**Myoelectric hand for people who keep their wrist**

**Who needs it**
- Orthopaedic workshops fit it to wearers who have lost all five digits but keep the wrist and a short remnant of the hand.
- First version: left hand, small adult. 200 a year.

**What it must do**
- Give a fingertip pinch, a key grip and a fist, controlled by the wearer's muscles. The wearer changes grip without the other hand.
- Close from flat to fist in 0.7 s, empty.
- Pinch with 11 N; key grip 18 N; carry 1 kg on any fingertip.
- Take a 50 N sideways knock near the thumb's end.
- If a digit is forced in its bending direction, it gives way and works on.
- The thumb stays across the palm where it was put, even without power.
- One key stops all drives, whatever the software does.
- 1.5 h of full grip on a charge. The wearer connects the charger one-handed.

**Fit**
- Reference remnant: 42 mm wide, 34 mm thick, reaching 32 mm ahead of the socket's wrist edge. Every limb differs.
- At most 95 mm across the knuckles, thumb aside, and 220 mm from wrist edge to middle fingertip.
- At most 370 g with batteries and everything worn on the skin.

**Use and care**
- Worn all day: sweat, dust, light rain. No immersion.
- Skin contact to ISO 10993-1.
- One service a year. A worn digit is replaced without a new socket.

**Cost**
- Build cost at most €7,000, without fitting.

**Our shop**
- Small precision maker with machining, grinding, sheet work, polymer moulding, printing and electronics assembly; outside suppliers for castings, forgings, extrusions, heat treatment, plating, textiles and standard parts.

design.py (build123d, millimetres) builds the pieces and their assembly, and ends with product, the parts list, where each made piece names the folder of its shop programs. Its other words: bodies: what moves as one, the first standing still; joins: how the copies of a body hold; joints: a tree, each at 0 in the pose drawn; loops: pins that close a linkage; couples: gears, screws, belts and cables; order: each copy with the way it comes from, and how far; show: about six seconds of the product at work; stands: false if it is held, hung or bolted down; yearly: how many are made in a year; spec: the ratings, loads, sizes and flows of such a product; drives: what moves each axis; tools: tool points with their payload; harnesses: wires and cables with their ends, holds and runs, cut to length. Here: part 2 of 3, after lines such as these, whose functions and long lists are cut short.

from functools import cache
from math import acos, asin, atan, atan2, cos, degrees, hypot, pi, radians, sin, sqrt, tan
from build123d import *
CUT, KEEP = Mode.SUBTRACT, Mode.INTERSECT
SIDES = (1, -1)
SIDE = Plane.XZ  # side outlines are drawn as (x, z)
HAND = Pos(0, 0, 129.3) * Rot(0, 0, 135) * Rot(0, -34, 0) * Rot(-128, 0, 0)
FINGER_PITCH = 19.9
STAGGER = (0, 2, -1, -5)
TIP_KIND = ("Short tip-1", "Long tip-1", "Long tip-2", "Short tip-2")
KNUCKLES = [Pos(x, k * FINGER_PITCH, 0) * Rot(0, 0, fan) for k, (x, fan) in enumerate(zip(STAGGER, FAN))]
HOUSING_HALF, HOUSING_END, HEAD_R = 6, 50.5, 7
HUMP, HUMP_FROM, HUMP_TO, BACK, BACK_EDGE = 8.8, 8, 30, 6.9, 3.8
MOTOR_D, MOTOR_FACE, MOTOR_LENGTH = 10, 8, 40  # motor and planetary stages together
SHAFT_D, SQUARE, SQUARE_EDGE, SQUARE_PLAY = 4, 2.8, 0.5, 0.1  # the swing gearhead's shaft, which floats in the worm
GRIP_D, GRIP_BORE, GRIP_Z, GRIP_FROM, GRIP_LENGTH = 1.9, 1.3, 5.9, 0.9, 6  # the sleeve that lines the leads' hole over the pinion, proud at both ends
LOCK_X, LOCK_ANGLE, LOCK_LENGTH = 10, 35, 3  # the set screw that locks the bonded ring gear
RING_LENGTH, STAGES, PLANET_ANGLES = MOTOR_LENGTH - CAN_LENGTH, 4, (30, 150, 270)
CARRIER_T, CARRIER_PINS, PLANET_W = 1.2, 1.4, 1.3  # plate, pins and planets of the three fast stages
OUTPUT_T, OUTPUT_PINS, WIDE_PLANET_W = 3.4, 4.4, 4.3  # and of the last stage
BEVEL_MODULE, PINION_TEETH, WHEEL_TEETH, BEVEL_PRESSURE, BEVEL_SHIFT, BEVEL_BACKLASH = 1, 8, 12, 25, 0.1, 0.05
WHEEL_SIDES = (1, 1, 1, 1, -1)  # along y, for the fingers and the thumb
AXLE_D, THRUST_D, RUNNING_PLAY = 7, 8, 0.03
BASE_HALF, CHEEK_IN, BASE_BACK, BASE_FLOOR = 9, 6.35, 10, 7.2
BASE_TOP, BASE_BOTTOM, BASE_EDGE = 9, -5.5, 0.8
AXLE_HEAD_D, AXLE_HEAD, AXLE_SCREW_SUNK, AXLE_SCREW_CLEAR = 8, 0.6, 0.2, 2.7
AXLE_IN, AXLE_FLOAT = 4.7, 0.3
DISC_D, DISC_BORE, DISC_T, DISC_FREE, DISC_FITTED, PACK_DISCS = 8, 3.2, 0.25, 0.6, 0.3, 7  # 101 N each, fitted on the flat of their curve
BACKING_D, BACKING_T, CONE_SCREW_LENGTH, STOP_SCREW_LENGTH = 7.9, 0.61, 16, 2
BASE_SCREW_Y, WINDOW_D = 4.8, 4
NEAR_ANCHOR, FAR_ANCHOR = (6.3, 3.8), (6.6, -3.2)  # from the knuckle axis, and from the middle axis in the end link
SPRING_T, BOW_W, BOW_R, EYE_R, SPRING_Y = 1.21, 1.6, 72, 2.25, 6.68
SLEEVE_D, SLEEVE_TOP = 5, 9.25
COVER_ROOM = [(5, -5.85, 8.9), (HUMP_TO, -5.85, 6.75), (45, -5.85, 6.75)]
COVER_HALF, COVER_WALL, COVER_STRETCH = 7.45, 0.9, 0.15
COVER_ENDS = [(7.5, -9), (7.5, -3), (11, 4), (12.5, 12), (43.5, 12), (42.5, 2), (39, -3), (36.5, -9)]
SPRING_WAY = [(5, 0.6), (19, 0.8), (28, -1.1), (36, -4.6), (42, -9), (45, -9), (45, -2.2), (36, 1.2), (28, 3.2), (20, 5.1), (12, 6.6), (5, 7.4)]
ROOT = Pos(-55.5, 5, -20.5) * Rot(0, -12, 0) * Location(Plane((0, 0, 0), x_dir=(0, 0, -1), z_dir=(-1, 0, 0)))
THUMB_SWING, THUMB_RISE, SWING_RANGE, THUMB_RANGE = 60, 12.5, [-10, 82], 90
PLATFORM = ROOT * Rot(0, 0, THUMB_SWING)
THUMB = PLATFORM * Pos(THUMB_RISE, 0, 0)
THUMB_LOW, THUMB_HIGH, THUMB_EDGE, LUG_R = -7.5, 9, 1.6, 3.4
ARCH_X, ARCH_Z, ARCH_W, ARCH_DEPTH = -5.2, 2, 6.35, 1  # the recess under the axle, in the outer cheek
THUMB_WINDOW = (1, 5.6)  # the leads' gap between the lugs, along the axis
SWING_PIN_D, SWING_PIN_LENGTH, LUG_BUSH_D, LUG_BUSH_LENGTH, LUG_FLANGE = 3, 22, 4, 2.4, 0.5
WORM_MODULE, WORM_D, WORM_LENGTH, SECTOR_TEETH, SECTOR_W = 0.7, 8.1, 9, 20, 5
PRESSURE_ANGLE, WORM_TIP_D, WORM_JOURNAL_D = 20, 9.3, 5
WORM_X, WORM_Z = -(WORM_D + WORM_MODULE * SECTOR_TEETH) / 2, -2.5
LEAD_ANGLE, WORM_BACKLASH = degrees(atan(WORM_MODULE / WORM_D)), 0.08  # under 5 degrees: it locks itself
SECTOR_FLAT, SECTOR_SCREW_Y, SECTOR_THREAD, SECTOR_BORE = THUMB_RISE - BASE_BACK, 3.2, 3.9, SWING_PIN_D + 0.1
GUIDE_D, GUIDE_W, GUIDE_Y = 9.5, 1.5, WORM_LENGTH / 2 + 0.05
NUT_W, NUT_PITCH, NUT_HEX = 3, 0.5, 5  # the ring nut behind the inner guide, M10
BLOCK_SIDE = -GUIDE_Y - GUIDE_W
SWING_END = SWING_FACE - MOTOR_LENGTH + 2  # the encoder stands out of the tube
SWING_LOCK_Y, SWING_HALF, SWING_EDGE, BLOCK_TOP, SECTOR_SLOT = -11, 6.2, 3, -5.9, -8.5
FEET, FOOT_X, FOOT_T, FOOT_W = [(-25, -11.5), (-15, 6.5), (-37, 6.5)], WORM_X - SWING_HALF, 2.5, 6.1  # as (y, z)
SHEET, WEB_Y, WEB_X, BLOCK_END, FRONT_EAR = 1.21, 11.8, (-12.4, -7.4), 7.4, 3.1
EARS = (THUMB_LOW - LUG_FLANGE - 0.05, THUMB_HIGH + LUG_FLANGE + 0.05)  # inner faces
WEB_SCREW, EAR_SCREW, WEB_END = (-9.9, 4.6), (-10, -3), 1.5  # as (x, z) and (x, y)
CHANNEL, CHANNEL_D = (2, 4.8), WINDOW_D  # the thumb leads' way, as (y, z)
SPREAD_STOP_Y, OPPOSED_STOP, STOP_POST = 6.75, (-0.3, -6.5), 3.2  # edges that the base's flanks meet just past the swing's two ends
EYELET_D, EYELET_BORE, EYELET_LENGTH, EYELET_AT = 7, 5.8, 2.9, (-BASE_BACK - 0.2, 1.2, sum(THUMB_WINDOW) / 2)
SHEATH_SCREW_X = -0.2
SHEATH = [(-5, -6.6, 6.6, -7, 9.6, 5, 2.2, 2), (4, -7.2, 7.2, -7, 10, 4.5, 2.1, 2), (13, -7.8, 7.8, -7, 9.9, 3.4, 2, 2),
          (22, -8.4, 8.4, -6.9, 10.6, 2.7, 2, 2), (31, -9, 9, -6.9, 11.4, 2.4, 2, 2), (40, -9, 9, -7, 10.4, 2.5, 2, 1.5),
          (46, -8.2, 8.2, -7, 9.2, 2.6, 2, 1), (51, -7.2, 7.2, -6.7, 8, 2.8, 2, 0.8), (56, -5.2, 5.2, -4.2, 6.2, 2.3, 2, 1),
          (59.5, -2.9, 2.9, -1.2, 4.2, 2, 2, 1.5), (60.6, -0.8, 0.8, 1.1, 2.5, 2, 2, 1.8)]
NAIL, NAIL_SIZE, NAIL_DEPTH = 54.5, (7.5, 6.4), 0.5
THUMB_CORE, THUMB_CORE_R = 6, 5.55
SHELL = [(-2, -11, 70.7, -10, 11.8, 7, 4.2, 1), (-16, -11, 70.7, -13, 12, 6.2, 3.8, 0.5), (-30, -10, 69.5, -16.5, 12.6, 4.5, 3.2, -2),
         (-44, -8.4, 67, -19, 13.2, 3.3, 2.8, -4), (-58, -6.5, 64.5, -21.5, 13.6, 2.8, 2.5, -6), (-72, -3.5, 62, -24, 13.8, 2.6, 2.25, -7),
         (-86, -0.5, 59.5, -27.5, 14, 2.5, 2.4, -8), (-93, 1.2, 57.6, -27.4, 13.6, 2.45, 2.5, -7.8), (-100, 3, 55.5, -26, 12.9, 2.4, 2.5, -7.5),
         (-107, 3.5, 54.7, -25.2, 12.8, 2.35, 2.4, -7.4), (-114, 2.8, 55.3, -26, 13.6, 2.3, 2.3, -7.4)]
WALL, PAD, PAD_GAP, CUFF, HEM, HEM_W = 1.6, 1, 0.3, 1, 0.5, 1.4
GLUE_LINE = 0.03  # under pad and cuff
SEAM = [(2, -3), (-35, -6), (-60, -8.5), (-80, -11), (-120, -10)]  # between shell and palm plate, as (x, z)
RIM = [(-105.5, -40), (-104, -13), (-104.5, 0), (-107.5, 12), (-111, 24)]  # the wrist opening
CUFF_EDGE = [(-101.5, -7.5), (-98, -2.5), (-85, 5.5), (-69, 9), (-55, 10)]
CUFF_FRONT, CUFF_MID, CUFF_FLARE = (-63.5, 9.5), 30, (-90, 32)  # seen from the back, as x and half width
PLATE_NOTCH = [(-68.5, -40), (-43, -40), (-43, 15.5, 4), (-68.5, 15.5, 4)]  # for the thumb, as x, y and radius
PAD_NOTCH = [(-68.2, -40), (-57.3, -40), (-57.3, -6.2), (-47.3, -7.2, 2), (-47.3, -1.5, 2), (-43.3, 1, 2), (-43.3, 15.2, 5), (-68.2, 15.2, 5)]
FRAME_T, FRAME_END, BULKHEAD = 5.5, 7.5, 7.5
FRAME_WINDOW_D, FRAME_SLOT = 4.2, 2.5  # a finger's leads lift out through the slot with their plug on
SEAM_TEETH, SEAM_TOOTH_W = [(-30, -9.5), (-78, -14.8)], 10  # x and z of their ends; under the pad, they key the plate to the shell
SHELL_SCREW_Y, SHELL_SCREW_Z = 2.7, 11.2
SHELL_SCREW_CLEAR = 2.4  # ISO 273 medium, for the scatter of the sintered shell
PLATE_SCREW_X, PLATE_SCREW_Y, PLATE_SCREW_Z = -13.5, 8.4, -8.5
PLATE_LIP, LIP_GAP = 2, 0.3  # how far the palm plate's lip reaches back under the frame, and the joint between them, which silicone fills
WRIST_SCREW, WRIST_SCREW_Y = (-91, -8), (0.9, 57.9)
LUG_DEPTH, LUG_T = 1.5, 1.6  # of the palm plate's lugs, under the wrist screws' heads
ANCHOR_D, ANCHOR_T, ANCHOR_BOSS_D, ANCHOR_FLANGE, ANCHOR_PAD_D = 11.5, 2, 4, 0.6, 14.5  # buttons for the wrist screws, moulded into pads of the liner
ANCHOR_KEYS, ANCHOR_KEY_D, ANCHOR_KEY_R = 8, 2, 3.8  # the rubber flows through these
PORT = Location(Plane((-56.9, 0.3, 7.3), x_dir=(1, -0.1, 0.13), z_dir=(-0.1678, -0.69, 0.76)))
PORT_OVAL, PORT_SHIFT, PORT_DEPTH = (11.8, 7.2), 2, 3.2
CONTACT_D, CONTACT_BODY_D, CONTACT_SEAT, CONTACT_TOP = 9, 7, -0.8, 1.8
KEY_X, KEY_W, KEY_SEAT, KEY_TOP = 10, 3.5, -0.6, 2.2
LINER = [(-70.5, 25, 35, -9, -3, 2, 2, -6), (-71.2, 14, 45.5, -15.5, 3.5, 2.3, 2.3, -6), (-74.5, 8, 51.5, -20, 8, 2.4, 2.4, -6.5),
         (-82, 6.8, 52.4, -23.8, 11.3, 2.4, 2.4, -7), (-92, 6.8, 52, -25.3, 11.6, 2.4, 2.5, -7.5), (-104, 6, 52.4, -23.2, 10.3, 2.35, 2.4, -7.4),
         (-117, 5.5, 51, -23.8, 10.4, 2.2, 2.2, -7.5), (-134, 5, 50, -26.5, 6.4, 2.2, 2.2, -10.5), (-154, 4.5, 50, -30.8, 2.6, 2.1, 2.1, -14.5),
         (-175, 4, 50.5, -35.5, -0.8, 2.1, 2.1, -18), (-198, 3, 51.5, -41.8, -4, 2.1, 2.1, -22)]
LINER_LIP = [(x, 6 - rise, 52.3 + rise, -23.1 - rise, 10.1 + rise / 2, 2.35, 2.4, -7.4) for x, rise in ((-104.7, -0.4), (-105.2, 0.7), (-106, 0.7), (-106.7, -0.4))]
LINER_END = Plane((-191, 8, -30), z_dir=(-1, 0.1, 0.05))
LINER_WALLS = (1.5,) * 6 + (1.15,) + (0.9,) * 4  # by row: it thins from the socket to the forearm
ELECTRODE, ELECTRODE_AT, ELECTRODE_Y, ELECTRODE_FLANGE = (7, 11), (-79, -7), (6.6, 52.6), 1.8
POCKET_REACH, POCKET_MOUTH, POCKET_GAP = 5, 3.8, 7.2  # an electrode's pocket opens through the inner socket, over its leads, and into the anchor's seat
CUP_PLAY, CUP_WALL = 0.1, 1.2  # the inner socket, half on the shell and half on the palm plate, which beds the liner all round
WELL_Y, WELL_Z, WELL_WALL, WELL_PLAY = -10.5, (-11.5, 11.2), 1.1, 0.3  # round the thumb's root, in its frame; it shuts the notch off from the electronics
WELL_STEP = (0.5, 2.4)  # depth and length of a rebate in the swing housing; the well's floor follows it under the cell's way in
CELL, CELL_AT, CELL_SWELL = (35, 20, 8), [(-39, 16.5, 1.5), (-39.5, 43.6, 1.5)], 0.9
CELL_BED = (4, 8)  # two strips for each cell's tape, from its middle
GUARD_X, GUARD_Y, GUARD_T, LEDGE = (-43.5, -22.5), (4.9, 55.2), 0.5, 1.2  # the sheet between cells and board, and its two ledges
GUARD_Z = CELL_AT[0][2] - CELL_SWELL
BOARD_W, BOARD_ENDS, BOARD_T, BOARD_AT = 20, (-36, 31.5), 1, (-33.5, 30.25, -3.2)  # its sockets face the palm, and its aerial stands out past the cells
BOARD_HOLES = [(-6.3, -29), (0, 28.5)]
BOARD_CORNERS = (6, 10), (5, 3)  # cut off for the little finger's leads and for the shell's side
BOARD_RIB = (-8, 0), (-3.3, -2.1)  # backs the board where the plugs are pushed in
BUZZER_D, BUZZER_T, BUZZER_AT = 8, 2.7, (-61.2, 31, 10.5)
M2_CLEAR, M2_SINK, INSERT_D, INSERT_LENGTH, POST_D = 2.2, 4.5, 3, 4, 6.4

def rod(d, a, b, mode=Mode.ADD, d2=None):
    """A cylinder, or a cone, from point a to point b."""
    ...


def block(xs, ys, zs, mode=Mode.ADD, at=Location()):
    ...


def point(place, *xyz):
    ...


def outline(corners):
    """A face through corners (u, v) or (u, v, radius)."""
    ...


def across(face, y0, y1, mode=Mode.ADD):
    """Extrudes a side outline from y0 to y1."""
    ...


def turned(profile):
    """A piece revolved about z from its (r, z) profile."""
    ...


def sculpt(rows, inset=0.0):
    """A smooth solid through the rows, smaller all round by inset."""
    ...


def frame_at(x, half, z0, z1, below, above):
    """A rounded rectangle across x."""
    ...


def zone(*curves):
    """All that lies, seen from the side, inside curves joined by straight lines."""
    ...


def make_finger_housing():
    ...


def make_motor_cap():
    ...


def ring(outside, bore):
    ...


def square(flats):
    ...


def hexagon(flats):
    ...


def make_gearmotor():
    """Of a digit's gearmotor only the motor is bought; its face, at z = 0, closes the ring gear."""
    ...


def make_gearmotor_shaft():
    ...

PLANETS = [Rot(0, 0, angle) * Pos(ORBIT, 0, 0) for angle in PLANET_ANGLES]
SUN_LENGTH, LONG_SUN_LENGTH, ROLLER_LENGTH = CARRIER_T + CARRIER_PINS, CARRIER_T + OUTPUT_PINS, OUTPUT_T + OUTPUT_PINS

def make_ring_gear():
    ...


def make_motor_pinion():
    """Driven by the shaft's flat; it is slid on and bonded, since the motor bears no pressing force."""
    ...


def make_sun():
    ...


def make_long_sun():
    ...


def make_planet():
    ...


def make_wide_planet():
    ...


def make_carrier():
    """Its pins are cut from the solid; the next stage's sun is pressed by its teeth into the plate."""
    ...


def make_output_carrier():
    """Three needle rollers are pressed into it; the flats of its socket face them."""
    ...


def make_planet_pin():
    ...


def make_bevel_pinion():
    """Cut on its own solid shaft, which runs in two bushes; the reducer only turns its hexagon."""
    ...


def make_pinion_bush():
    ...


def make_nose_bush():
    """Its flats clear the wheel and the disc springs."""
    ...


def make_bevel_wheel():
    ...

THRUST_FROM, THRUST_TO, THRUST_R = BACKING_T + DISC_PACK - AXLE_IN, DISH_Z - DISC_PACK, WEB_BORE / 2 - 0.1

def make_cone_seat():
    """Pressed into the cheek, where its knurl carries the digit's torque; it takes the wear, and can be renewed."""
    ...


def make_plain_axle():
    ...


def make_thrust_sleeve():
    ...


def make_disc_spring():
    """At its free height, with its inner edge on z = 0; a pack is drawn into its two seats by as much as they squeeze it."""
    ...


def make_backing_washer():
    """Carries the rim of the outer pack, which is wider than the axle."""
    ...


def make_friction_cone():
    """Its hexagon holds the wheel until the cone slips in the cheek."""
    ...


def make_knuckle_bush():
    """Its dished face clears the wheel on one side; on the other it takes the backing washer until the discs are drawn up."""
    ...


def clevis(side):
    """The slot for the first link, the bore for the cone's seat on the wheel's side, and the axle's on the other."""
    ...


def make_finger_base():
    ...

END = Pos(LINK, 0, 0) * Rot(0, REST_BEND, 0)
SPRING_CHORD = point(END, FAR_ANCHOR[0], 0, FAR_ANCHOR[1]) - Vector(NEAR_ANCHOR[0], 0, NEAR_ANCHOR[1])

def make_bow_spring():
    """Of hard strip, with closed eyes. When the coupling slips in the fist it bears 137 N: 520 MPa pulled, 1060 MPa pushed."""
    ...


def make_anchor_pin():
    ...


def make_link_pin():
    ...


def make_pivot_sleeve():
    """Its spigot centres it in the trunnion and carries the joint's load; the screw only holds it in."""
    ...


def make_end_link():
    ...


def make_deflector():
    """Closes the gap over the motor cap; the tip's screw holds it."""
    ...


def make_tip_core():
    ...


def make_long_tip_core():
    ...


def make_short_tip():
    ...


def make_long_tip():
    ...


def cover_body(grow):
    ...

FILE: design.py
def cover_room():
    """Smaller than the first link all round, with a channel on each side for a spring."""
    half = HOUSING_HALF - COVER_STRETCH
    with BuildPart() as part:
        add(cover_body(0))
        across(outline(SPRING_WAY), -12, 12, KEEP)
        block((0, HOUSING_END), (-half / 2, half / 2), (-12, 12), CUT)
        loft([frame_at(x, half, z0, z1, half - 0.1, BACK_EDGE - COVER_STRETCH) for x, z0, z1 in COVER_ROOM], ruled=True)
    return part.part


def make_finger_cover():
    with BuildPart() as part:
        add(cover_body(COVER_WALL))
        across(outline(COVER_ENDS), -12, 12, KEEP)
        add(cover_room(), mode=CUT)
    return part.part


# ---- Thumb
def make_thumb_base():
    """Clevis and platform in one: its lugs turn on the swing pin."""
    with BuildPart() as part:
        across(outline([(-20, THUMB_LOW), (8, THUMB_LOW, 5.5), (8, 2, 6), (3, THUMB_HIGH, 8), (-20, THUMB_HIGH)]), -BASE_HALF, BASE_HALF)
        fillet([e for e in part.edges() if abs(e.center().Y) > 1 and e.center().X > -19], THUMB_EDGE)
        nose = -THUMB_RISE - LUG_R
        extrude(Pos(0, 0, -10) * outline([(12, -10), (12, 10), (-5.2, 10), (nose, 1.8, LUG_R), (nose, -1.8, LUG_R), (-5.2, -10)]), 20, dir=(0, 0, 1), mode=KEEP)
        clevis(WHEEL_SIDES[4])
        with BuildSketch(SIDE.offset(-BASE_HALF)):
            SlotCenterPoint((nose, ARCH_Z), (ARCH_X - ARCH_W / 2, ARCH_Z), ARCH_W)
        extrude(amount=ARCH_DEPTH, mode=CUT)
        block((-20, -BASE_BACK), (-10, 10), (WORM_Z - SECTOR_W / 2 - 0.02, WORM_Z + SECTOR_W / 2 + 0.02), CUT)
        block((-20, -BASE_BACK), (-10, 10), THUMB_WINDOW, CUT)
        rod(EYELET_D, EYELET_AT, (0, *EYELET_AT[1:]), CUT)
        rod(LUG_BUSH_D, (-THUMB_RISE, 0, -10), (-THUMB_RISE, 0, 10), CUT)
        with Locations(*(Plane((-BASE_FLOOR, s * SECTOR_SCREW_Y, WORM_Z), z_dir=(1, 0, 0)) for s in SIDES)):
            CounterSinkHole(M2_CLEAR / 2, M2_SINK / 2, BASE_BACK - BASE_FLOOR, 90)
    return part.part


EYELET = [(EYELET_D / 2 - 0.15, 0), (EYELET_D / 2 + 0.045, 0.4), (EYELET_D / 2 + 0.045, EYELET_LENGTH)]


def make_lead_eyelet():
    return ring(EYELET, EYELET_BORE)


LUG_BUSH = [(LUG_BUSH_D / 2 - 0.15, -LUG_BUSH_LENGTH), (LUG_BUSH_D / 2 + 0.012, 0.3 - LUG_BUSH_LENGTH), (LUG_BUSH_D / 2 + 0.012, 0), (3, 0), (3, LUG_FLANGE)]


def make_lug_bush():
    return ring(LUG_BUSH, SWING_PIN_D + 0.03)


def sheath_skin():
    with BuildPart() as dent:  # the nail follows the thumb's curve
        for z, flare in ((3.5, -0.6), (12, 1.4)):
            with BuildSketch(Plane((NAIL, 0, z))):
                Ellipse(NAIL_SIZE[0] + flare, NAIL_SIZE[1] + flare)
        loft()
        add(Pos(0, 0, -NAIL_DEPTH) * sculpt(SHEATH), mode=CUT)
    with BuildPart() as part:
        add(sculpt(SHEATH))
        add(dent.part, mode=CUT)
    return part.part


def sheath_room():
    half = HOUSING_HALF - 0.05
    with BuildPart() as part:
        loft([frame_at(x, half, -half, top - 0.05, half - 0.2, edge) for x, top, edge in
              ((-8, HUMP, BACK_EDGE), (HUMP_FROM, HUMP, BACK_EDGE), (HUMP_TO, BACK, BACK_EDGE), (HOUSING_END, BACK, BACK_EDGE))], ruled=True)
        revolve(outline([(HOUSING_END - 1, 0), (HOUSING_END - 1, THUMB_CORE_R + 0.1), (HOUSING_END + THUMB_CORE, THUMB_CORE_R + 0.1, 5.5), (HOUSING_END + THUMB_CORE, 0)]), Axis.X)
    return part.part


def sheath_mouth():
    """What is left open round the clevis: only a tongue runs on between the cheeks."""
    with BuildPart() as part:
        across(outline([(-12, -16), (9.6, -16), (9.6, 3, 5), (7.6, 7.4), (-3.2, 7.4), (-3.2, 16), (-12, 16)]), -16, 16)
        for s in SIDES:
            across(outline([(-12, 0), (7.6, 0), (7.6, 7.4), (4, 16), (-12, 16)]), *sorted((s * (CHEEK_IN - 0.25), s * 16)))
    return part.part


SHEATH_SEAT = HUMP + 0.7


def make_thumb_sheath():
    with BuildPart() as part:
        add(sheath_skin())
        add(sheath_mouth(), mode=CUT)
        add(sheath_room(), mode=CUT)
        rod(1.8, (SHEATH_SCREW_X, 0, 0), (SHEATH_SCREW_X, 0, 12), CUT)
        rod(3.4, (SHEATH_SCREW_X, 0, SHEATH_SEAT), (SHEATH_SCREW_X, 0, 12), CUT)
    return part.part


WORM_ROOT_R, WORM_JOURNAL_R, WORM_END = WORM_D / 2 - 1.25 * WORM_MODULE, (WORM_JOURNAL_D - RUNNING_PLAY) / 2, GUIDE_Y + GUIDE_W - 0.15
WORM_HALF = [(WORM_JOURNAL_R - 0.2, WORM_END), (WORM_JOURNAL_R, WORM_END - 0.2), (WORM_JOURNAL_R, WORM_LENGTH / 2), (WORM_ROOT_R - 0.05, WORM_LENGTH / 2),
             (WORM_TIP_D / 2, WORM_LENGTH / 2 - 0.8)]


def make_worm():
    """Single start, right-handed; it runs on journals of its own, and the gearmotor's square only turns it."""
    lead, tip = pi * WORM_MODULE, WORM_TIP_D / 2 + 0.1
    half = lambda r: lead / 4 + (r - WORM_D / 2) * tan(radians(PRESSURE_ANGLE))
    groove = SIDE * outline([(WORM_ROOT_R, -half(WORM_ROOT_R)), (tip, -half(tip)), (tip, half(tip)), (WORM_ROOT_R, half(WORM_ROOT_R))])
    turn = Solid.sweep(groove, Wire([Edge.make_helix(lead, lead, WORM_D / 2)]), is_frenet=True)
    with BuildPart() as part:
        add(Rot(0, 0, 100) * ring(WORM_HALF + [(r, -z) for r, z in WORM_HALF[::-1]], 0))
        for k in range(-3, 3):
            add(Pos(0, 0, k * lead) * turn, mode=CUT)
        extrude(square(SQUARE + SQUARE_PLAY), WORM_LENGTH, both=True, mode=CUT)
    return part.part


def make_worm_sector():
    """Its flat, toward +x, is screwed to the thumb base. Case-hardened like the worm, to bear a knock on the locked thumb."""  # hobbed without a throat
    pitch, alpha = WORM_MODULE * SECTOR_TEETH / 2, radians(PRESSURE_ANGLE)
    twist, involute = degrees(SECTOR_W * tan(radians(LEAD_ANGLE)) / pitch), lambda a: tan(a) - a

    def flank(k, side, r):
        a = radians(360 * k / SECTOR_TEETH - twist / 2) + side * ((pi * WORM_MODULE / 2 - WORM_BACKLASH) / 2 / pitch + involute(alpha) - involute(acos(min(pitch * cos(alpha) / r, 1))))
        return r * cos(a), r * sin(a)

    radii = (pitch - 1.25 * WORM_MODULE, pitch, pitch + WORM_MODULE)
    with BuildSketch() as teeth:
        with BuildLine():
            for k in range(SECTOR_TEETH):
                for s in SIDES:
                    ThreePointArc(*(flank(k, s, r) for r in radii))
                Line(flank(k, -1, radii[2]), flank(k, 1, radii[2]))
                Line(flank(k, 1, radii[0]), flank(k + 1, -1, radii[0]))
        make_face()
    with BuildPart() as part:
        add(Solid.extrude_linear_with_rotation(Pos(0, 0, -SECTOR_W / 2) * teeth.face(), (0, 0, -SECTOR_W / 2), (0, 0, SECTOR_W), twist))
        block((SECTOR_FLAT, 10), (-10, 10), (-SECTOR_W, SECTOR_W), CUT)
        Hole(SECTOR_BORE / 2)
        for s in SIDES:
            for d, depth in ((2, SECTOR_THREAD), (1.6, SECTOR_THREAD + 1)):
                rod(d, (SECTOR_FLAT, s * SECTOR_SCREW_Y, 0), (SECTOR_FLAT - depth, s * SECTOR_SCREW_Y, 0), CUT)
    return part.part


WORM_GUIDE = [(GUIDE_D / 2 - 0.4, GUIDE_W), (GUIDE_D / 2 - 0.01, GUIDE_W - 0.7), (GUIDE_D / 2 - 0.01, 0)]


def make_worm_guide():
    return ring(WORM_GUIDE, WORM_JOURNAL_D)


THRUST_NUT = [(MOTOR_D / 2 - 0.4, 0), (MOTOR_D / 2, 0.4), (MOTOR_D / 2, NUT_W)]


def make_thrust_nut():
    """Sets the worm's end play, and leads its thrust into the housing, clear of the gearmotor."""
    with BuildPart() as part:
        add(ring(THRUST_NUT, 0))
        extrude(hexagon(NUT_HEX), NUT_W, mode=CUT)
    return part.part

def make_swing_housing():
    """Lies across the palm: a tube for the gearmotor, a block for the worm, and the front ear for the swing pin."""
    front = EARS[0] - FRONT_EAR
    with BuildPart() as part:
        with BuildSketch(SIDE.offset(-SWING_END)):
            with Locations((WORM_X, WORM_Z)):
                RectangleRounded(2 * SWING_HALF, 2 * SWING_HALF, SWING_EDGE)
        extrude(amount=BLOCK_SIDE - SWING_END, dir=(0, 1, 0))
        extrude(Pos(0, 0, front) * outline([(FOOT_X, BLOCK_SIDE), (BLOCK_TOP, BLOCK_SIDE), (BLOCK_TOP, SPREAD_STOP_Y), (WEB_X[1], SPREAD_STOP_Y),
                                            (WEB_X[1], BLOCK_END), (FOOT_X, BLOCK_END)]), EARS[1] - front, dir=(0, 0, 1))
        extrude(Pos(0, 0, front) * outline([(BLOCK_TOP - 1, -4.5), (LUG_R, -3, 2.8), (LUG_R, 3, 2.8), (BLOCK_TOP - 1, 4.4)]), FRONT_EAR, dir=(0, 0, 1))
        nose = outline([(BLOCK_END - 1, WEB_END), (WEB_Y, WEB_END), (WEB_Y, EARS[1], SHEET + 0.3), (BLOCK_END - 1, EARS[1])])
        extrude(Plane.YZ.offset(WEB_X[0]) * nose, WEB_X[1] - WEB_X[0], dir=(1, 0, 0))
        for y, z in FEET:
            with BuildSketch(Plane.YZ.offset(FOOT_X)):
                SlotCenterPoint((y, (z + WORM_Z) / 2), (y, z), FOOT_W)
            extrude(amount=FOOT_T)
        block((FOOT_X, WORM_X + SWING_HALF), (SWING_LOCK_Y - 1.9, BLOCK_SIDE), (WORM_Z, EARS[1]))  # pad for the set screw
        post_back = OPPOSED_STOP[1] - STOP_POST
        block((FOOT_X, OPPOSED_STOP[0]), (post_back, OPPOSED_STOP[1]), (THUMB_WINDOW[1], EARS[1]))
        block((FOOT_X, FOOT_X + FOOT_T), (FEET[1][0], post_back), (WORM_Z, EARS[1]))
        for y, z in FEET:
            rod(M2_CLEAR, (FOOT_X, y, z), (FOOT_X + FOOT_T, y, z), CUT)
        on_axis = lambda y: (WORM_X, y, WORM_Z)
        rod(MOTOR_D, on_axis(SWING_END), on_axis(BLOCK_SIDE + NUT_PITCH), CUT)
        rod(MOTOR_D + 0.6, on_axis(SWING_END), on_axis(SWING_END + 0.3), CUT, MOTOR_D)
        rod(GUIDE_D, on_axis(BLOCK_SIDE), on_axis(-BLOCK_SIDE), CUT)
        block((SECTOR_SLOT, 0), (BLOCK_SIDE - 1.5, WEB_Y + 1), (WORM_Z - SECTOR_W / 2 - 0.3, WORM_Z + SECTOR_W / 2 + 0.3), CUT)  # the sector dips in here
        block((FOOT_X, FOOT_X + WELL_STEP[0]), (BLOCK_SIDE, BLOCK_END), (front, front + WELL_STEP[1]), CUT)
        rod(SWING_PIN_D - 0.02, (0, 0, front), (0, 0, 0), CUT)
        rod(CHANNEL_D, (FOOT_X, *CHANNEL), (0, *CHANNEL), CUT)
        rod(2, on_axis(SWING_LOCK_Y), (WORM_X, SWING_LOCK_Y, EARS[1]), CUT)
        rod(2, (WEB_SCREW[0], WEB_Y, WEB_SCREW[1]), (WEB_SCREW[0], WEB_Y - 3.5, WEB_SCREW[1]), CUT)
        rod(1.6, (WEB_SCREW[0], WEB_Y, WEB_SCREW[1]), (WEB_SCREW[0], WEB_Y - 4.5, WEB_SCREW[1]), CUT)
        rod(2, (*EAR_SCREW, EARS[1]), (*EAR_SCREW, EARS[1] - 3.5), CUT)
        rod(1.6, (*EAR_SCREW, EARS[1]), (*EAR_SCREW, EARS[1] - 4.5), CUT)
    return part.part


EAR_ROOT = WEB_Y - SHEET  # where the bend ends
EAR = [(WEB_X[1], EAR_ROOT), (WEB_X[1], EAR_ROOT - 0.8), (-3, 7, 8), (4.6, 4.6, 2.2), (3, -2.6, 2.5), (-6, -6, 4), (WEB_X[0], -6, 2), (WEB_X[0], EAR_ROOT)]


def make_thumb_anchor():
    """The rear ear for the swing pin, with a tab round the housing's nose."""
    high = EARS[1]
    with BuildPart() as part:
        tab = outline([(EAR_ROOT - 0.3, high), (WEB_Y, high, SHEET), (WEB_Y, WEB_END), (WEB_Y + SHEET, WEB_END), (WEB_Y + SHEET, high + SHEET, 2 * SHEET), (EAR_ROOT - 0.3, high + SHEET)])
        extrude(Plane.YZ.offset(WEB_X[0]) * tab, WEB_X[1] - WEB_X[0], dir=(1, 0, 0))
        extrude(Pos(0, 0, high) * outline(EAR), SHEET, dir=(0, 0, 1))
        rod(SWING_PIN_D + 0.01, (0, 0, high), (0, 0, high + 2), CUT)
        rod(M2_CLEAR, (*EAR_SCREW, high), (*EAR_SCREW, high + 2), CUT)
        rod(M2_CLEAR, (WEB_SCREW[0], WEB_Y, WEB_SCREW[1]), (WEB_SCREW[0], WEB_Y + 2, WEB_SCREW[1]), CUT)
    return part.part


# ---- Frame and socket
def knuckle_line(depth, forward_half, rear_half, end):
    """The stepped line that lies depth behind the four knuckles, from the thumb side on."""
    corners = []
    for k, place in enumerate(KNUCKLES):
        for s in (-1, 1):
            half = end if not 0 <= k + s < 4 else forward_half if STAGGER[k] > STAGGER[k + s] else rear_half
            corners.append(tuple(point(place, -depth, s * half, 0))[:2])
    return corners


def frame_outline(grow=0.0):
    return outline(knuckle_line(BASE_BACK - 10 * grow, 9.1, 10.2, FRAME_END + grow) + knuckle_line(BASE_BACK + FRAME_T + grow, 7.8 - grow, 11.5 + grow, FRAME_END + grow)[::-1])


FRAME_MID = -BASE_BACK - FRAME_T / 2
SHELL_SCREWS = [tuple(point(place, FRAME_MID, s * SHELL_SCREW_Y, 0))[:2] for place in KNUCKLES for s in SIDES]
PLATE_SCREWS = [tuple(point(KNUCKLES[k], PLATE_SCREW_X, s * PLATE_SCREW_Y, 0))[:2] for k, s in ((0, 1), (1, 1), (3, -1))]
FRAME_THREAD = 4.5


def make_finger_frame():
    with BuildPart() as part:
        extrude(Pos(0, 0, BASE_BOTTOM) * frame_outline(), BASE_TOP - BASE_BOTTOM, dir=(0, 0, 1))
        for place in KNUCKLES:
            rod(FRAME_WINDOW_D, point(place, 0, 0, 0), point(place, -BASE_BACK - FRAME_T, 0, 0), CUT)
            block((-BASE_BACK - FRAME_T - 1, 0), (-FRAME_SLOT / 2, FRAME_SLOT / 2), (BASE_BOTTOM, 0), CUT, place)
            for s in SIDES:
                with Locations(place * Pos(-BASE_BACK - FRAME_T, s * BASE_SCREW_Y, 0) * Rot(0, -90, 0)):
                    CounterSinkHole(M2_CLEAR / 2, M2_SINK / 2, FRAME_T, 90)
        for spots, z, way in ((SHELL_SCREWS, BASE_TOP, -1), (PLATE_SCREWS, BASE_BOTTOM, 1)):
            for x, y in spots:
                rod(2, (x, y, z), (x, y, z + way * FRAME_THREAD), CUT)
                rod(1.6, (x, y, z), (x, y, z + way * (FRAME_THREAD + 1)), CUT)
    return part.part


LEAD_BUSH_LENGTH, LEAD_BUSH_BORE = FRAME_T + BASE_BACK - BASE_FLOOR, 3
LEAD_BUSH = [(WINDOW_D / 2 - 0.2, LEAD_BUSH_LENGTH), (WINDOW_D / 2 + 0.045, LEAD_BUSH_LENGTH - 0.5), (WINDOW_D / 2 + 0.045, 0)]


def make_lead_bush():
    """Keeps a digit's leads off the metal."""
    return ring(LEAD_BUSH, LEAD_BUSH_BORE)


def ahead(depth):
    """All that lies ahead of the stepped line behind the knuckles."""
    line = knuckle_line(depth, 9.1, 9.9, 30)
    with BuildPart() as part:
        extrude(Pos(0, 0, -50) * outline([*line, (20, line[-1][1]), (20, line[0][1])]), 100, dir=(0, 0, 1))
    return part.part


def behind_rim(ahead_by=0.0):
    return zone([(x + ahead_by, z) for x, z in RIM], [(-130, RIM[-1][1])], [(-130, RIM[0][1])])


def palm_side(gap=0.0):
    return zone([(x, z - gap) for x, z in SEAM], [(SEAM[-1][0], -45)], [(SEAM[0][0], -45)])


def seam_teeth(grow=0.0):
    with BuildPart() as part:
        for x, z in SEAM_TEETH:
            block((x - SEAM_TOOTH_W / 2 - grow, x + SEAM_TOOTH_W / 2 + grow), (-30, 90), (z - grow, 0))
    return part.part


def thumb_notch(corners):
    with BuildPart() as part:
        extrude(Pos(0, 0, -50) * outline(corners), 50, dir=(0, 0, 1))
    return part.part


def port_oval(grow, z):
    with BuildSketch() as sketch:
        Ellipse(PORT_OVAL[0] + grow, PORT_OVAL[1] + grow)
    return PORT * Pos(PORT_SHIFT, 0, z) * sketch.face()


BOARD_SCREWS = [(BOARD_AT[0] + x, BOARD_AT[1] + y) for x, y in BOARD_HOLES]


def plate_lug(y, s, grow=0.0, mode=Mode.ADD):
    x, z = WRIST_SCREW
    block((x - 3.2 - grow, x + 3.2 + grow), (y + s * LUG_DEPTH, y + s * (LUG_DEPTH + LUG_T)), (z - 6.5, z + 3 + grow), mode)


def trimmed_skin():
    with BuildPart() as part:
        add(sculpt(SHELL))
        add([ahead(BASE_BACK + 0.1), behind_rim()], mode=CUT)
    return part.part


@cache
def limb(*walls):
    """The liner's outside, moved inward by a wall for each row; the last wall holds for the rest."""
    walls += walls[-1:] * len(LINER)
    return sculpt([(x - wall * (k < 3), y0 + wall, y1 - wall, z0 + wall, z1 - wall, *rest) for k, (wall, (x, y0, y1, z0, z1, *rest)) in enumerate(zip(walls, LINER))])


@cache
def inner_socket():
    """Still solid, with a seat behind each anchor; it runs out into the outer wall."""
    with BuildPart() as part:
        add(limb(-CUP_PLAY - CUP_WALL))
        under_wrist_screws(ANCHOR_PAD_D + 2 * CUP_WALL, -WALL, ANCHOR_FACE + 7)
        add(sculpt(SHELL, WALL / 4), mode=KEEP)
        add(behind_rim(), mode=CUT)
    return part.part


def electrode_pockets():
    """Their backs keep the electrodes on the skin; the leads leave at their upper ends."""
    (w, h), (x, z) = ELECTRODE, ELECTRODE_AT
    for y, s in zip(ELECTRODE_Y, SIDES):
        back = y - s * (ELECTRODE_FLANGE + 0.1)
        through = (back, y + s * POCKET_REACH)
        block((x - w / 2 - 1.2, x + w / 2 + 1.2), through, (z - h / 2 - 1.2, z + h / 2 + 1.2))
        block((WRIST_SCREW[0], x), through, (WRIST_SCREW[1] - POCKET_GAP / 2, WRIST_SCREW[1] + POCKET_GAP / 2))
        block((x - 2, x + w / 2 + 1.2), through, (z, z + h / 2 + POCKET_MOUTH))
        block((x - 2, x + w / 2 + 1.2), (back, y + s * 1), (z, z + h / 2 + 6))


def thumb_well(side):
    """Floor and walls round the swing housing's block: the shell's (side 1), or the palm plate's rear wall and its rib over the motor tube (side -1)."""
    (front, rear), floor, top = WELL_Z, FOOT_X - WELL_PLAY, WORM_X + SWING_HALF
    with BuildPart() as part:
        if side < 0:
            block((top + WELL_PLAY, 8), (WELL_Y - WELL_WALL - WELL_PLAY, WELL_Y - WELL_PLAY), (front + WELL_PLAY, rear + 3))
            block((floor, 8), (WELL_Y - WELL_WALL - WELL_PLAY, 20), (rear, rear + 3))
        else:
            block((floor - WELL_WALL, top), (WELL_Y - WELL_WALL, 20), (front - WELL_WALL, rear + 3))
            block((top, 8), (WELL_Y - WELL_WALL, 20), (front - WELL_WALL, front))
            block((floor, 8), (WELL_Y, 20), WELL_Z, CUT)
            block((floor, floor + WELL_STEP[0]), (WELL_Y, 20), (front, front + WELL_STEP[1]))
            block((floor, 8), (WELL_Y - 2, WELL_Y), (WORM_Z - SWING_HALF - WELL_PLAY, EARS[1] + WELL_PLAY), CUT)  # the motor tube passes here
            rod(CHANNEL_D, (floor, *CHANNEL), (floor - WELL_WALL, *CHANNEL), CUT)  # and the thumb's leads here
        block((EAR_SCREW[0] - 5, 8), (WELL_Y + 3, 20), (rear, rear + 1.7), CUT)  # the ear screw's head
    return ROOT * part.part


def shell_room():
    """The shell's inside, less its bulkhead, beds and posts."""
    with BuildPart() as fittings:
        add(ahead(BASE_BACK + BULKHEAD))
        block((-30, 30), (-FRAME_END + 0.3, 3 * FINGER_PITCH + FRAME_END - 1.1), (-60, BASE_TOP - 1.2), CUT)
        for x, y, z in CELL_AT:
            for s in SIDES:
                block((x - CELL[0] / 2 + 2, x + CELL[0] / 2 - 2), (y + s * CELL_BED[0], y + s * CELL_BED[1]), (z + CELL[2], 20))
        for x, y in BOARD_SCREWS:
            rod(POST_D, (x, y, BOARD_AT[2]), (x, y, 20))
        block(*BOARD_RIB, (0, 20), at=Pos(BOARD_AT))
        for y, z in FEET:
            rod(POST_D, point(ROOT, FOOT_X, y, z), point(ROOT, -40, y, z))
        for y, s in zip(GUARD_Y, SIDES):
            block((GUARD_X[0] + 5, GUARD_X[1] - 2), (y, y + s * LEDGE), (GUARD_Z, 20))
        for y, s in zip(ELECTRODE_Y, SIDES):
            block((ELECTRODE_AT[0] - 2.5, ELECTRODE_AT[0] + 2.5), (y, y - s * 10), (ELECTRODE_AT[1] - 3, ELECTRODE_AT[1] + 4))
        rod(BUZZER_D + 1, BUZZER_AT, (*BUZZER_AT[:2], 20))
        extrude(port_oval(1.3, -PORT_DEPTH - 1.2), 8)
    return sculpt(SHELL, WALL) - fittings.part


def make_shell():
    with BuildPart() as openings:
        extrude(Pos(0, 0, BASE_TOP) * frame_outline(0.2), 30, dir=(0, 0, -1))
        extrude(port_oval(0.1, -PORT_DEPTH), 8)
        extrude(port_oval(-1.2, -PORT_DEPTH - 2), 3)
        block((KEY_X - 2, KEY_X + 2), (-2, 2), (-PORT_DEPTH - 2, -1), at=PORT)
        for x, y, z in CELL_AT:
            block((x - CELL[0] / 2 - 0.3, x + CELL[0] / 2 + 0.3), (y - CELL[1] / 2 - 0.3, y + CELL[1] / 2 + 0.3), (z - 2, z + CELL[2]))
        for x, y in SHELL_SCREWS:
            rod(SHELL_SCREW_CLEAR, (x, y, BASE_TOP), (x, y, SHELL_SCREW_Z))
            rod(4.2, (x, y, SHELL_SCREW_Z), (x, y, 20))
        for x, y in BOARD_SCREWS:
            rod(INSERT_D, (x, y, BOARD_AT[2] - 1), (x, y, BOARD_AT[2] + INSERT_LENGTH + 1))
        for y, z in FEET:
            rod(INSERT_D, point(ROOT, FOOT_X + 1, y, z), point(ROOT, FOOT_X - INSERT_LENGTH - 1, y, z))
        x, z = WRIST_SCREW
        for y, s in zip(WRIST_SCREW_Y, SIDES):
            plate_lug(y, s, 0.3)
            rod(M2_CLEAR, (x, y, z), (x, y + s * 4, z))
            rod(4.4, (x, y, z), (x, y - s * 4, z))
        anchor_pads(2 * CUP_PLAY)
        electrode_pockets()
    with BuildPart() as sill:  # fills the notch ahead of the well
        block((-30, 8), (WELL_Y, 30), (-30, WELL_Z[0]), at=ROOT)
        add(Pos(-WELL_PLAY, -WELL_PLAY, 0) * thumb_notch(PLATE_NOTCH), mode=KEEP)
    with BuildPart() as well:
        add(thumb_well(1) & sculpt(SHELL, WALL / 2))
        add(palm_side() - sill.part - sculpt(SHELL, WALL + WELL_PLAY), mode=CUT)
        add(split(palm_side(), Plane(ROOT).offset(WELL_Z[1] - WELL_PLAY), Keep.TOP, mode=Mode.PRIVATE), mode=CUT)
    with BuildPart() as part:
        add(trimmed_skin())
        add([palm_side() - seam_teeth() - sill.part, shell_room()], mode=CUT)
        add(inner_socket() - palm_side())
        add(well.part)
        for waste in (openings.part, limb(-CUP_PLAY)):
            add(waste, mode=CUT)
    return part.part


def make_palm_plate():
    """The lid over the electronics, under the pad; it ties the frame's lower edge to the shell against the grip."""
    x, z = WRIST_SCREW
    with BuildPart() as lugs:
        for y, s in zip(WRIST_SCREW_Y, SIDES):
            plate_lug(y, s)
            rod(M2_CLEAR + 0.2, (x, y, z), (x, y + s * 6, z), CUT)
        for px, py in PLATE_SCREWS:
            rod(POST_D + 1, (px, py, BASE_BOTTOM), (px, py, -20))
    with BuildPart() as lip:  # closes the slot under the frame, and beside its ends
        extrude(outline(knuckle_line(BASE_BACK - 1, 9.1, 9.9, 12) + knuckle_line(BASE_BACK + PLATE_LIP, 7.8, 11.5, 12)[::-1]), 20, dir=(0, 0, -1))
        extrude(Pos(0, 0, BASE_BOTTOM - LIP_GAP) * frame_outline(LIP_GAP), 10, dir=(0, 0, 1), mode=CUT)
    with BuildPart() as openings:
        add([thumb_notch(PLATE_NOTCH), seam_teeth(0.25)])
        anchor_pads(2 * CUP_PLAY)
        electrode_pockets()
        extrude(Pos(0, 0, BASE_BOTTOM) * frame_outline(0.2), 10, dir=(0, 0, 1))
        for px, py in PLATE_SCREWS:
            add(Pos(px, py, 0) * ring([(M2_SINK / 2, -20), (M2_SINK / 2, PLATE_SCREW_Z), (M2_CLEAR / 2, PLATE_SCREW_Z + (M2_SINK - M2_CLEAR) / 2), (M2_CLEAR / 2, 0)], 0))
    with BuildPart() as back:
        block((-118, 0), (-20, 80), (-20, 20))
        add([palm_side(0.1), lugs.part], mode=CUT)
    with BuildPart() as part:
        add(trimmed_skin())
        add(sculpt(SHELL, WALL) - lugs.part - lip.part - thumb_well(-1), mode=CUT)
        add(inner_socket())
        for waste in (back.part, openings.part, limb(-CUP_PLAY)):
            add(waste, mode=CUT)
    return part.part


def pad_zone():
    with BuildPart() as part:
        add(palm_side(PAD_GAP))
        for waste in (ahead(BASE_BACK - 0.5), behind_rim(), thumb_notch(PAD_NOTCH)):
            add(waste, mode=CUT)
        for x, y in PLATE_SCREWS:
            rod(2.6, (x, y, 0), (x, y, -50), CUT)
    return part.part


def cuff_zone():
    (front, narrow), (rear, wide) = CUFF_FRONT, CUFF_FLARE
    with BuildPart() as part:
        add(zone(CUFF_EDGE, [(CUFF_EDGE[-1][0], RIM[-1][1])], [(x - 0.3, z) for x, z in RIM[:1:-1]] + [(RIM[1][0] - 0.3, CUFF_EDGE[0][1])]))
        extrude(outline([(front, CUFF_MID - narrow, 6), (front, CUFF_MID + narrow + 6, 12), (rear + 8, CUFF_MID + wide), (-120, CUFF_MID + wide), (-120, CUFF_MID - wide),
                         (rear - 14, CUFF_MID - wide), (rear + 5.5, CUFF_MID - wide + 4.7, 12)]), 40, both=True, mode=KEEP)
    return part.part


def layer(skin, where):
    with BuildPart() as part:
        add(skin)
        add(where, mode=KEEP)
        add(sculpt(SHELL, -GLUE_LINE), mode=CUT)
    return part.part


def make_palm_pad():
    return layer(sculpt(SHELL, -PAD), pad_zone())


def cuff_skin():
    """With a bound edge at the wrist."""
    with BuildPart() as part:
        add(sculpt(SHELL, -CUFF - HEM))
        add(behind_rim(HEM_W) - behind_rim(-2), mode=KEEP)
        add(sculpt(SHELL, -CUFF))
    return part.part


def make_cuff():
    return layer(cuff_skin(), cuff_zone())


def make_port_bezel():
    with BuildPart() as part:
        extrude(port_oval(0, -PORT_DEPTH), 8)
        add(sculpt(SHELL, -0.2), mode=KEEP)
        rod(CONTACT_BODY_D + 0.1, point(PORT, 0, 0, -5), point(PORT, 0, 0, 5), CUT)
        rod(CONTACT_D + 0.1, point(PORT, 0, 0, CONTACT_SEAT), point(PORT, 0, 0, 5), CUT)
        block((KEY_X - KEY_W / 2 - 0.05, KEY_X + KEY_W / 2 + 0.05), (-KEY_W / 2 - 0.05, KEY_W / 2 + 0.05), (KEY_SEAT, 5), CUT, PORT)
        rod(KEY_W - 0.9, point(PORT, KEY_X, 0, -5), point(PORT, KEY_X, 0, 0), CUT)
        block((0, KEY_X + KEY_W / 2), (-KEY_W / 2 - 1, KEY_W / 2 + 1), (-PORT_DEPTH, KEY_SEAT - 0.9), CUT, PORT)  # room for the key's leads to turn
    return part.part


def under_wrist_screws(d, start, end):
    x, z = WRIST_SCREW
    for y, s in zip(WRIST_SCREW_Y, SIDES):
        rod(d, (x, y + s * start, z), (x, y + s * end, z))


def liner_room():
    return limb(*LINER_WALLS)


def electrode_window():
    with BuildPart() as part:
        with BuildSketch(SIDE):
            with Locations(ELECTRODE_AT):
                RectangleRounded(ELECTRODE[0] - 0.2, ELECTRODE[1] - 0.2, 2)
        extrude(amount=80, both=True)
    return part.part


ANCHOR_FACE = LUG_DEPTH + LUG_T
ANCHOR_NECK = ANCHOR_T - ANCHOR_FLANGE
LINER_ANCHOR = [(ANCHOR_BOSS_D / 2, 0), (ANCHOR_BOSS_D / 2, ANCHOR_NECK), (ANCHOR_D / 2 - 0.15, ANCHOR_NECK), (ANCHOR_D / 2, ANCHOR_NECK + 0.15),
                (ANCHOR_D / 2, ANCHOR_T - 0.25), (ANCHOR_D / 2 - 0.6, ANCHOR_T)]
ANCHORS = [Pos(WRIST_SCREW[0], y + s * ANCHOR_FACE, WRIST_SCREW[1]) * Rot(-90 * s, 0, 0) for y, s in zip(WRIST_SCREW_Y, SIDES)]


def anchor_pads(play=0.0):
    under_wrist_screws(ANCHOR_PAD_D + play, ANCHOR_FACE, ANCHOR_FACE + 6)


def liner_skin():
    with BuildPart() as part:
        add([sculpt(LINER), sculpt(LINER_LIP)])
        split(bisect_by=LINER_END, keep=Keep.BOTTOM)
        anchor_pads()
        add(electrode_window(), mode=CUT)
    return part.part


def make_liner():
    """It beds all round in the inner socket, which narrows behind the heel of the hand; its lip covers the rim."""  # the mesh laid in over the anchors isn't drawn
    with BuildPart() as part:
        add(liner_skin())
        add([liner_room(), *(place * anchor_body() for place in ANCHORS)], mode=CUT)
    return part.part


def anchor_body():
    with BuildPart() as part:
        add(ring(LINER_ANCHOR, 0))
        with PolarLocations(ANCHOR_KEY_R, ANCHOR_KEYS):
            Hole(ANCHOR_KEY_D / 2)
    return part.part


def make_liner_anchor():
    with BuildPart() as part:
        add(anchor_body())
        Hole(1)
    return part.part


def guard_outline():
    """With a slot for the board's rib."""
    (x0, x1), (y0, y1) = BOARD_RIB
    with BuildSketch() as sketch:
        with Locations((sum(GUARD_X) / 2, sum(GUARD_Y) / 2)):
            RectangleRounded(GUARD_X[1] - GUARD_X[0], GUARD_Y[1] - GUARD_Y[0], 2)
        with Locations((BOARD_AT[0] + (x0 + x1) / 2, BOARD_AT[1] + (y0 + y1) / 2)):
            RectangleRounded(x1 - x0 + 1, y1 - y0 + 0.8, 0.5, mode=CUT)
    return sketch.face()


def make_cell_guard():
    """Keeps the cells, swollen by a tenth, off the board's parts and their heat."""
    with BuildPart() as part:
        extrude(guard_outline(), GUARD_T)
    return part.part


def board_outline():
    w, (near, far), ((dx, dy), (ex, ey)) = BOARD_W / 2, BOARD_ENDS, BOARD_CORNERS
    return outline([(w, near, 1), (w, far - dy, 2), (w - dx, far, 2), (-w, far, 2), (-w, near + ey, 2), (ex - w, near, 2)])


def make_controller():
    with BuildPart() as part:
        with BuildSketch():
            add(mirror(board_outline(), Plane.XZ, mode=Mode.PRIVATE))
            with Locations(*[(x, -y) for x, y in BOARD_HOLES]):
                Circle(M2_CLEAR / 2, mode=CUT)
        extrude(amount=BOARD_T)
    return part.part


# ---- Bought parts
def screw(kind, d, length):
    """Cap, pan, countersunk or set screw, to its standard's sizes."""
    r = d / 2
    head = {"cap": [(r, 0), (0.95 * d, 0), (0.95 * d, d, 0.3), (0, d)], "pan": [(r, 0), (d, 0), (d, 0.8 * d, 0.45 * d), (0, 0.8 * d)],
            "sunk": [(r, -0.62 * d), (1.12 * d, 0), (0, 0)], "set": [(r, 0), (0, 0)]}[kind]
    with BuildPart() as part:
        add(turned([(0, -length), (0.75 * r, -length), (r, 0.25 * r - length), *head]))
        with BuildSketch(Plane.XY.offset(head[-1][1])):
            if kind in ("pan", "sunk"):  # six-lobed socket
                Circle(0.45 * d)
                with PolarLocations(0.48 * d, 6):
                    Circle(0.16 * d, mode=CUT)
            else:
                RegularPolygon({"cap": 0.375, "set": 0.22}[kind] * d, 6, major_radius=False)
        extrude(amount=-0.45 * d, mode=CUT)
    return part.part


def make_electrode():
    """Flange on z = 0, three contact bars toward +z."""
    with BuildPart() as part:
        with BuildSketch():
            RectangleRounded(ELECTRODE[0] + 2, ELECTRODE[1] + 2, 3)
        extrude(amount=-ELECTRODE_FLANGE)
        with BuildSketch():
            RectangleRounded(*ELECTRODE, 2)
        extrude(amount=2)
        with Locations((0, 0, 2)), GridLocations(0, 3.4, 1, 3):
            Box(5, 2, 0.6)
    return part.part


def make_charge_contact():
    r, top = CONTACT_D / 2, CONTACT_TOP
    return turned([(0, -PORT_DEPTH), (CONTACT_BODY_D / 2, -PORT_DEPTH), (CONTACT_BODY_D / 2, CONTACT_SEAT), (r, CONTACT_SEAT),
                   (r, top - 1.2), (r - 0.25, top - 1.2), (r - 0.25, top - 0.7), (r, top - 0.7), (r, top, 0.4), (2.9, top), (2.6, top - 0.6), (0, top - 0.6)])


def make_contact_pads():
    """A ring, and four studs on the centre pole."""
    with BuildPart() as part:
        add(turned([(r, CONTACT_TOP - depth) for r, depth in ((0, 0.6), (2.5, 0.6), (2.5, 0.1), (1.6, 0.1), (1.6, 0.4), (1.4, 0.4), (1.4, 0.2), (0, 0.2))]))
        with Locations((0, 0, CONTACT_TOP - 0.2)), PolarLocations(0.8, 4):
            Cylinder(0.35, 0.4)
    return part.part


def make_key():
    with BuildPart() as part:
        block((-KEY_W / 2, KEY_W / 2), (-KEY_W / 2, KEY_W / 2), (KEY_SEAT, KEY_SEAT + 1.5))
        block((-1.2, 1.2), (-1.2, 1.2), (KEY_SEAT, KEY_TOP))
        fillet(part.faces().sort_by(Axis.Z)[-1].edges(), 0.3)
    return part.part


# ---- Places
TO_X, FROM_X, FLIP = Rot(0, 90, 0), Rot(0, -90, 0), Rot(180, 0, 0)
TO_Y = {1: Rot(-90, 0, 0), -1: Rot(90, 0, 0)}
HAND_ROOT, HAND_PORT, HAND_PLATFORM = HAND * ROOT, HAND * PORT, HAND * PLATFORM
BASES = [HAND * place for place in KNUCKLES]
DIGITS = [*BASES, HAND * THUMB]
ENDS = [place * END for place in BASES]
AXLES = [place * TO_Y[s] for place, s in zip(DIGITS, WHEEL_SIDES)]  # z toward the wheel
SHAFTS = [place * TO_X * Rot(0, 0, 180 / PINION_TEETH) for place in DIGITS]
DISCS = [end * Pos(0, 0, k * DISC_T - (DISC_FREE - DISC_FITTED) / 2) for end in (Pos(0, 0, THRUST_FROM) * FLIP, Pos(0, 0, THRUST_TO)) for k in range(PACK_DISCS)]  # the second pack lies in the wheel's dish
STAGE_GAP = (RING_LENGTH - ROLLER_LENGTH - (STAGES - 1) * SUN_LENGTH) / (STAGES + 1)
OUTPUT_AT, CAN_AT = MOTOR_FACE + STAGE_GAP, MOTOR_FACE + RING_LENGTH
CARRIERS_AT = [CAN_AT - k * (SUN_LENGTH + STAGE_GAP) for k in range(1, STAGES)]  # from the motor on
WORM = HAND_ROOT * Pos(WORM_X, 0, WORM_Z) * TO_Y[-1]  # z toward its motor

WORM_TURN = Rot(0, 0, (180 - THUMB_SWING) * SECTOR_TEETH % 360)
CAP_PLACE = Pos(HOUSING_END, 0, 0) * TO_X * Rot(0, 0, 180)
LOCK_PLACE = Pos(LOCK_X, 0, 0) * Rot(-LOCK_ANGLE, 0, 0) * Pos(0, 0, MOTOR_D / 2 - 0.01 + LOCK_LENGTH)
SPRING_PLACE = Rot(0, degrees(atan2(-SPRING_CHORD.Z, SPRING_CHORD.X)), 0) * Rot(90, 0, 0)
WRIST_PLACES = [HAND * Pos(WRIST_SCREW[0], y, WRIST_SCREW[1]) * TO_Y[-s] for y, s in zip(WRIST_SCREW_Y, SIDES)]
ELECTRODES = [HAND * Pos(ELECTRODE_AT[0], y, ELECTRODE_AT[1]) * TO_Y[s] for y, s in zip(ELECTRODE_Y, SIDES)]

if __name__ == "__main__":
    base, housing, motor_cap, end_link, cover = make_finger_base(), make_finger_housing(), make_motor_cap(), make_end_link(), make_finger_cover()
    motor, shaft, pinion, wheel = make_gearmotor(), make_gearmotor_shaft(), make_bevel_pinion(), make_bevel_wheel()
    ring_gear, motor_pinion, sun, long_sun, planet, wide_planet = make_ring_gear(), make_motor_pinion(), make_sun(), make_long_sun(), make_planet(), make_wide_planet()
    carrier, output_carrier, planet_pin, backing, stop_screw = make_carrier(), make_output_carrier(), make_planet_pin(), make_backing_washer(), screw("set", 2.5, STOP_SCREW_LENGTH)
    pinion_bush, nose_bush, thrust_sleeve, disc = make_pinion_bush(), make_nose_bush(), make_thrust_sleeve(), make_disc_spring()
    axle, cone, bush, sleeve, spring = make_plain_axle(), make_friction_cone(), make_knuckle_bush(), make_pivot_sleeve(), make_bow_spring()
    anchor_pin, link_pin, deflector, core, long_core = make_anchor_pin(), make_link_pin(), make_deflector(), make_tip_core(), make_long_tip_core()
    short_tip, long_tip, lug_bush, guide, electrode = make_short_tip(), make_long_tip(), make_lug_bush(), make_worm_guide(), make_electrode()
    cone_screw, pivot_screw, base_screw, tip_screw, plate_screw = screw("sunk", 2.5, CONE_SCREW_LENGTH), screw("sunk", 2, 4), screw("sunk", 2, 8), screw("sunk", 2, 10), screw("sunk", 2, 6)
    lock_screw, cap_screw, pan_screw, wrist_screw, sector_screw = screw("set", 2, LOCK_LENGTH), screw("cap", 2, 6), screw("pan", 2, 4), screw("pan", 2, 5), screw("sunk", 2, 6)
    lead_bush, lead_sleeve = make_lead_bush(), ring([(GRIP_D / 2, 0), (GRIP_D / 2, GRIP_LENGTH)], GRIP_BORE)
    cone_seat, liner_anchor, insert = make_cone_seat(), make_liner_anchor(), ring([(INSERT_D / 2, -INSERT_LENGTH), (INSERT_D / 2, 0)], 2)
    assembly = Compound(children=[
        HAND * make_shell(),  # Shell-1
        HAND * make_palm_plate(),  # Palm plate-1
        HAND * make_palm_pad(),  # Palm pad-1
        HAND * make_cuff(),  # Cuff-1
        HAND * make_liner(),  # Liner-1
        HAND * make_port_bezel(),  # Port bezel-1
        HAND * make_finger_frame(),  # Finger frame-1
        *[place * base for place in BASES],  # Finger base
        *[place * housing for place in BASES],  # Finger housing
        *[place * cover for place in BASES],  # Finger cover
        *[place * CAP_PLACE * motor_cap for place in BASES],  # Motor cap
        *[place * Pos(CAN_AT, 0, 0) * TO_X * motor for place in DIGITS],  # Gearmotor
        *[place * Pos(0, 0, CAN_AT) * shaft for place in SHAFTS],  # Gearmotor shaft
        *[place * Pos(0, 0, CAN_AT - CARRIER_PINS) * motor_pinion for place in SHAFTS],  # Motor pinion
        *[place * Pos(0, 0, MOTOR_FACE) * Rot(0, 0, PLANET_ANGLES[0]) * ring_gear for place in SHAFTS],  # Ring gear
        *[place * Pos(0, 0, z) * carrier for place in SHAFTS for z in CARRIERS_AT],  # Carrier
        *[place * Pos(0, 0, z + SUN_LENGTH - PLANET_W) * spot * planet for place in SHAFTS for z in CARRIERS_AT for spot in PLANETS],  # Planet
        *[place * Pos(0, 0, z - CARRIER_PINS) * sun for place in SHAFTS for z in CARRIERS_AT[:-1]],  # Sun
        *[place * Pos(0, 0, CARRIERS_AT[-1] - OUTPUT_PINS) * long_sun for place in SHAFTS],  # Long sun
        *[place * Pos(0, 0, OUTPUT_AT + ROLLER_LENGTH - WIDE_PLANET_W) * spot * wide_planet for place in SHAFTS for spot in PLANETS],  # Wide planet
        *[place * Pos(0, 0, OUTPUT_AT) * spot * planet_pin for place in SHAFTS for spot in PLANETS],  # Planet pin
        *[place * Pos(0, 0, OUTPUT_AT) * output_carrier for place in SHAFTS],  # Output carrier
        *[place * LOCK_PLACE * lock_screw for place in DIGITS],  # Lock screw
        *[place * Pos(GRIP_FROM, 0, GRIP_Z) * TO_X * lead_sleeve for place in DIGITS],  # Lead sleeve
        *[place * pinion for place in SHAFTS],  # Bevel pinion
        *[place * pinion_bush for place in SHAFTS],  # Pinion bush
        *[place * TO_X * nose_bush for place in DIGITS],  # Nose bush
        *[place * wheel for place in AXLES],  # Bevel wheel
        *[place * thrust_sleeve for place in AXLES],  # Thrust sleeve
        *[place * spot * disc for place in AXLES for spot in DISCS],  # Disc spring
        *[place * Pos(0, 0, -AXLE_IN) * backing for place in AXLES],  # Backing washer
        *[place * FLIP * axle for place in AXLES],  # Plain axle
        *[place * TO_Y[s] * bush for place in DIGITS for s in SIDES],  # Knuckle bush
        *[place * cone_seat for place in AXLES],  # Cone seat
        *[place * cone for place in AXLES],  # Friction cone
        *[place * FLIP * Pos(0, 0, BASE_HALF - AXLE_SCREW_SUNK) * cone_screw for place in AXLES],  # Cone screw
        *[place * Pos(0, 0, AXLE_SCREW_SUNK - BASE_HALF + CONE_SCREW_LENGTH + STOP_SCREW_LENGTH) * stop_screw for place in AXLES],  # Stop screw
        *[place * Pos(NEAR_ANCHOR[0], s * SPRING_Y, NEAR_ANCHOR[1]) * SPRING_PLACE * spring for place in BASES for s in SIDES],  # Bow spring
        *[place * Pos(NEAR_ANCHOR[0], 0, NEAR_ANCHOR[1]) * TO_Y[s] * anchor_pin for place in BASES for s in SIDES],  # Anchor pin
        *[place * Pos(-BASE_BACK - FRAME_T, s * BASE_SCREW_Y, 0) * FROM_X * base_screw for place in BASES for s in SIDES],  # Base screw
        *[place * Pos(-BASE_BACK - FRAME_T, 0, 0) * TO_X * lead_bush for place in BASES],  # Lead bush
        HAND_ROOT * Pos(BLOCK_TOP, *CHANNEL) * FROM_X * lead_bush,  # Lead bush-5
        *[place * end_link for place in ENDS],  # End link
        *[place * TO_Y[s] * sleeve for place in ENDS for s in SIDES],  # Pivot sleeve
        *[place * TO_Y[s] * Pos(0, 0, SLEEVE_TOP) * pivot_screw for place in ENDS for s in SIDES],  # Pivot screw
        *[place * Pos(FAR_ANCHOR[0], 0, FAR_ANCHOR[1]) * TO_Y[s] * link_pin for place in ENDS for s in SIDES],  # Link pin
        *[place * deflector for place in ENDS],  # Deflector
        *[place * core for place, kind in zip(ENDS, TIP_KIND) if "Short" in kind],  # Tip core
        *[place * long_core for place, kind in zip(ENDS, TIP_KIND) if "Long" in kind],  # Long tip core
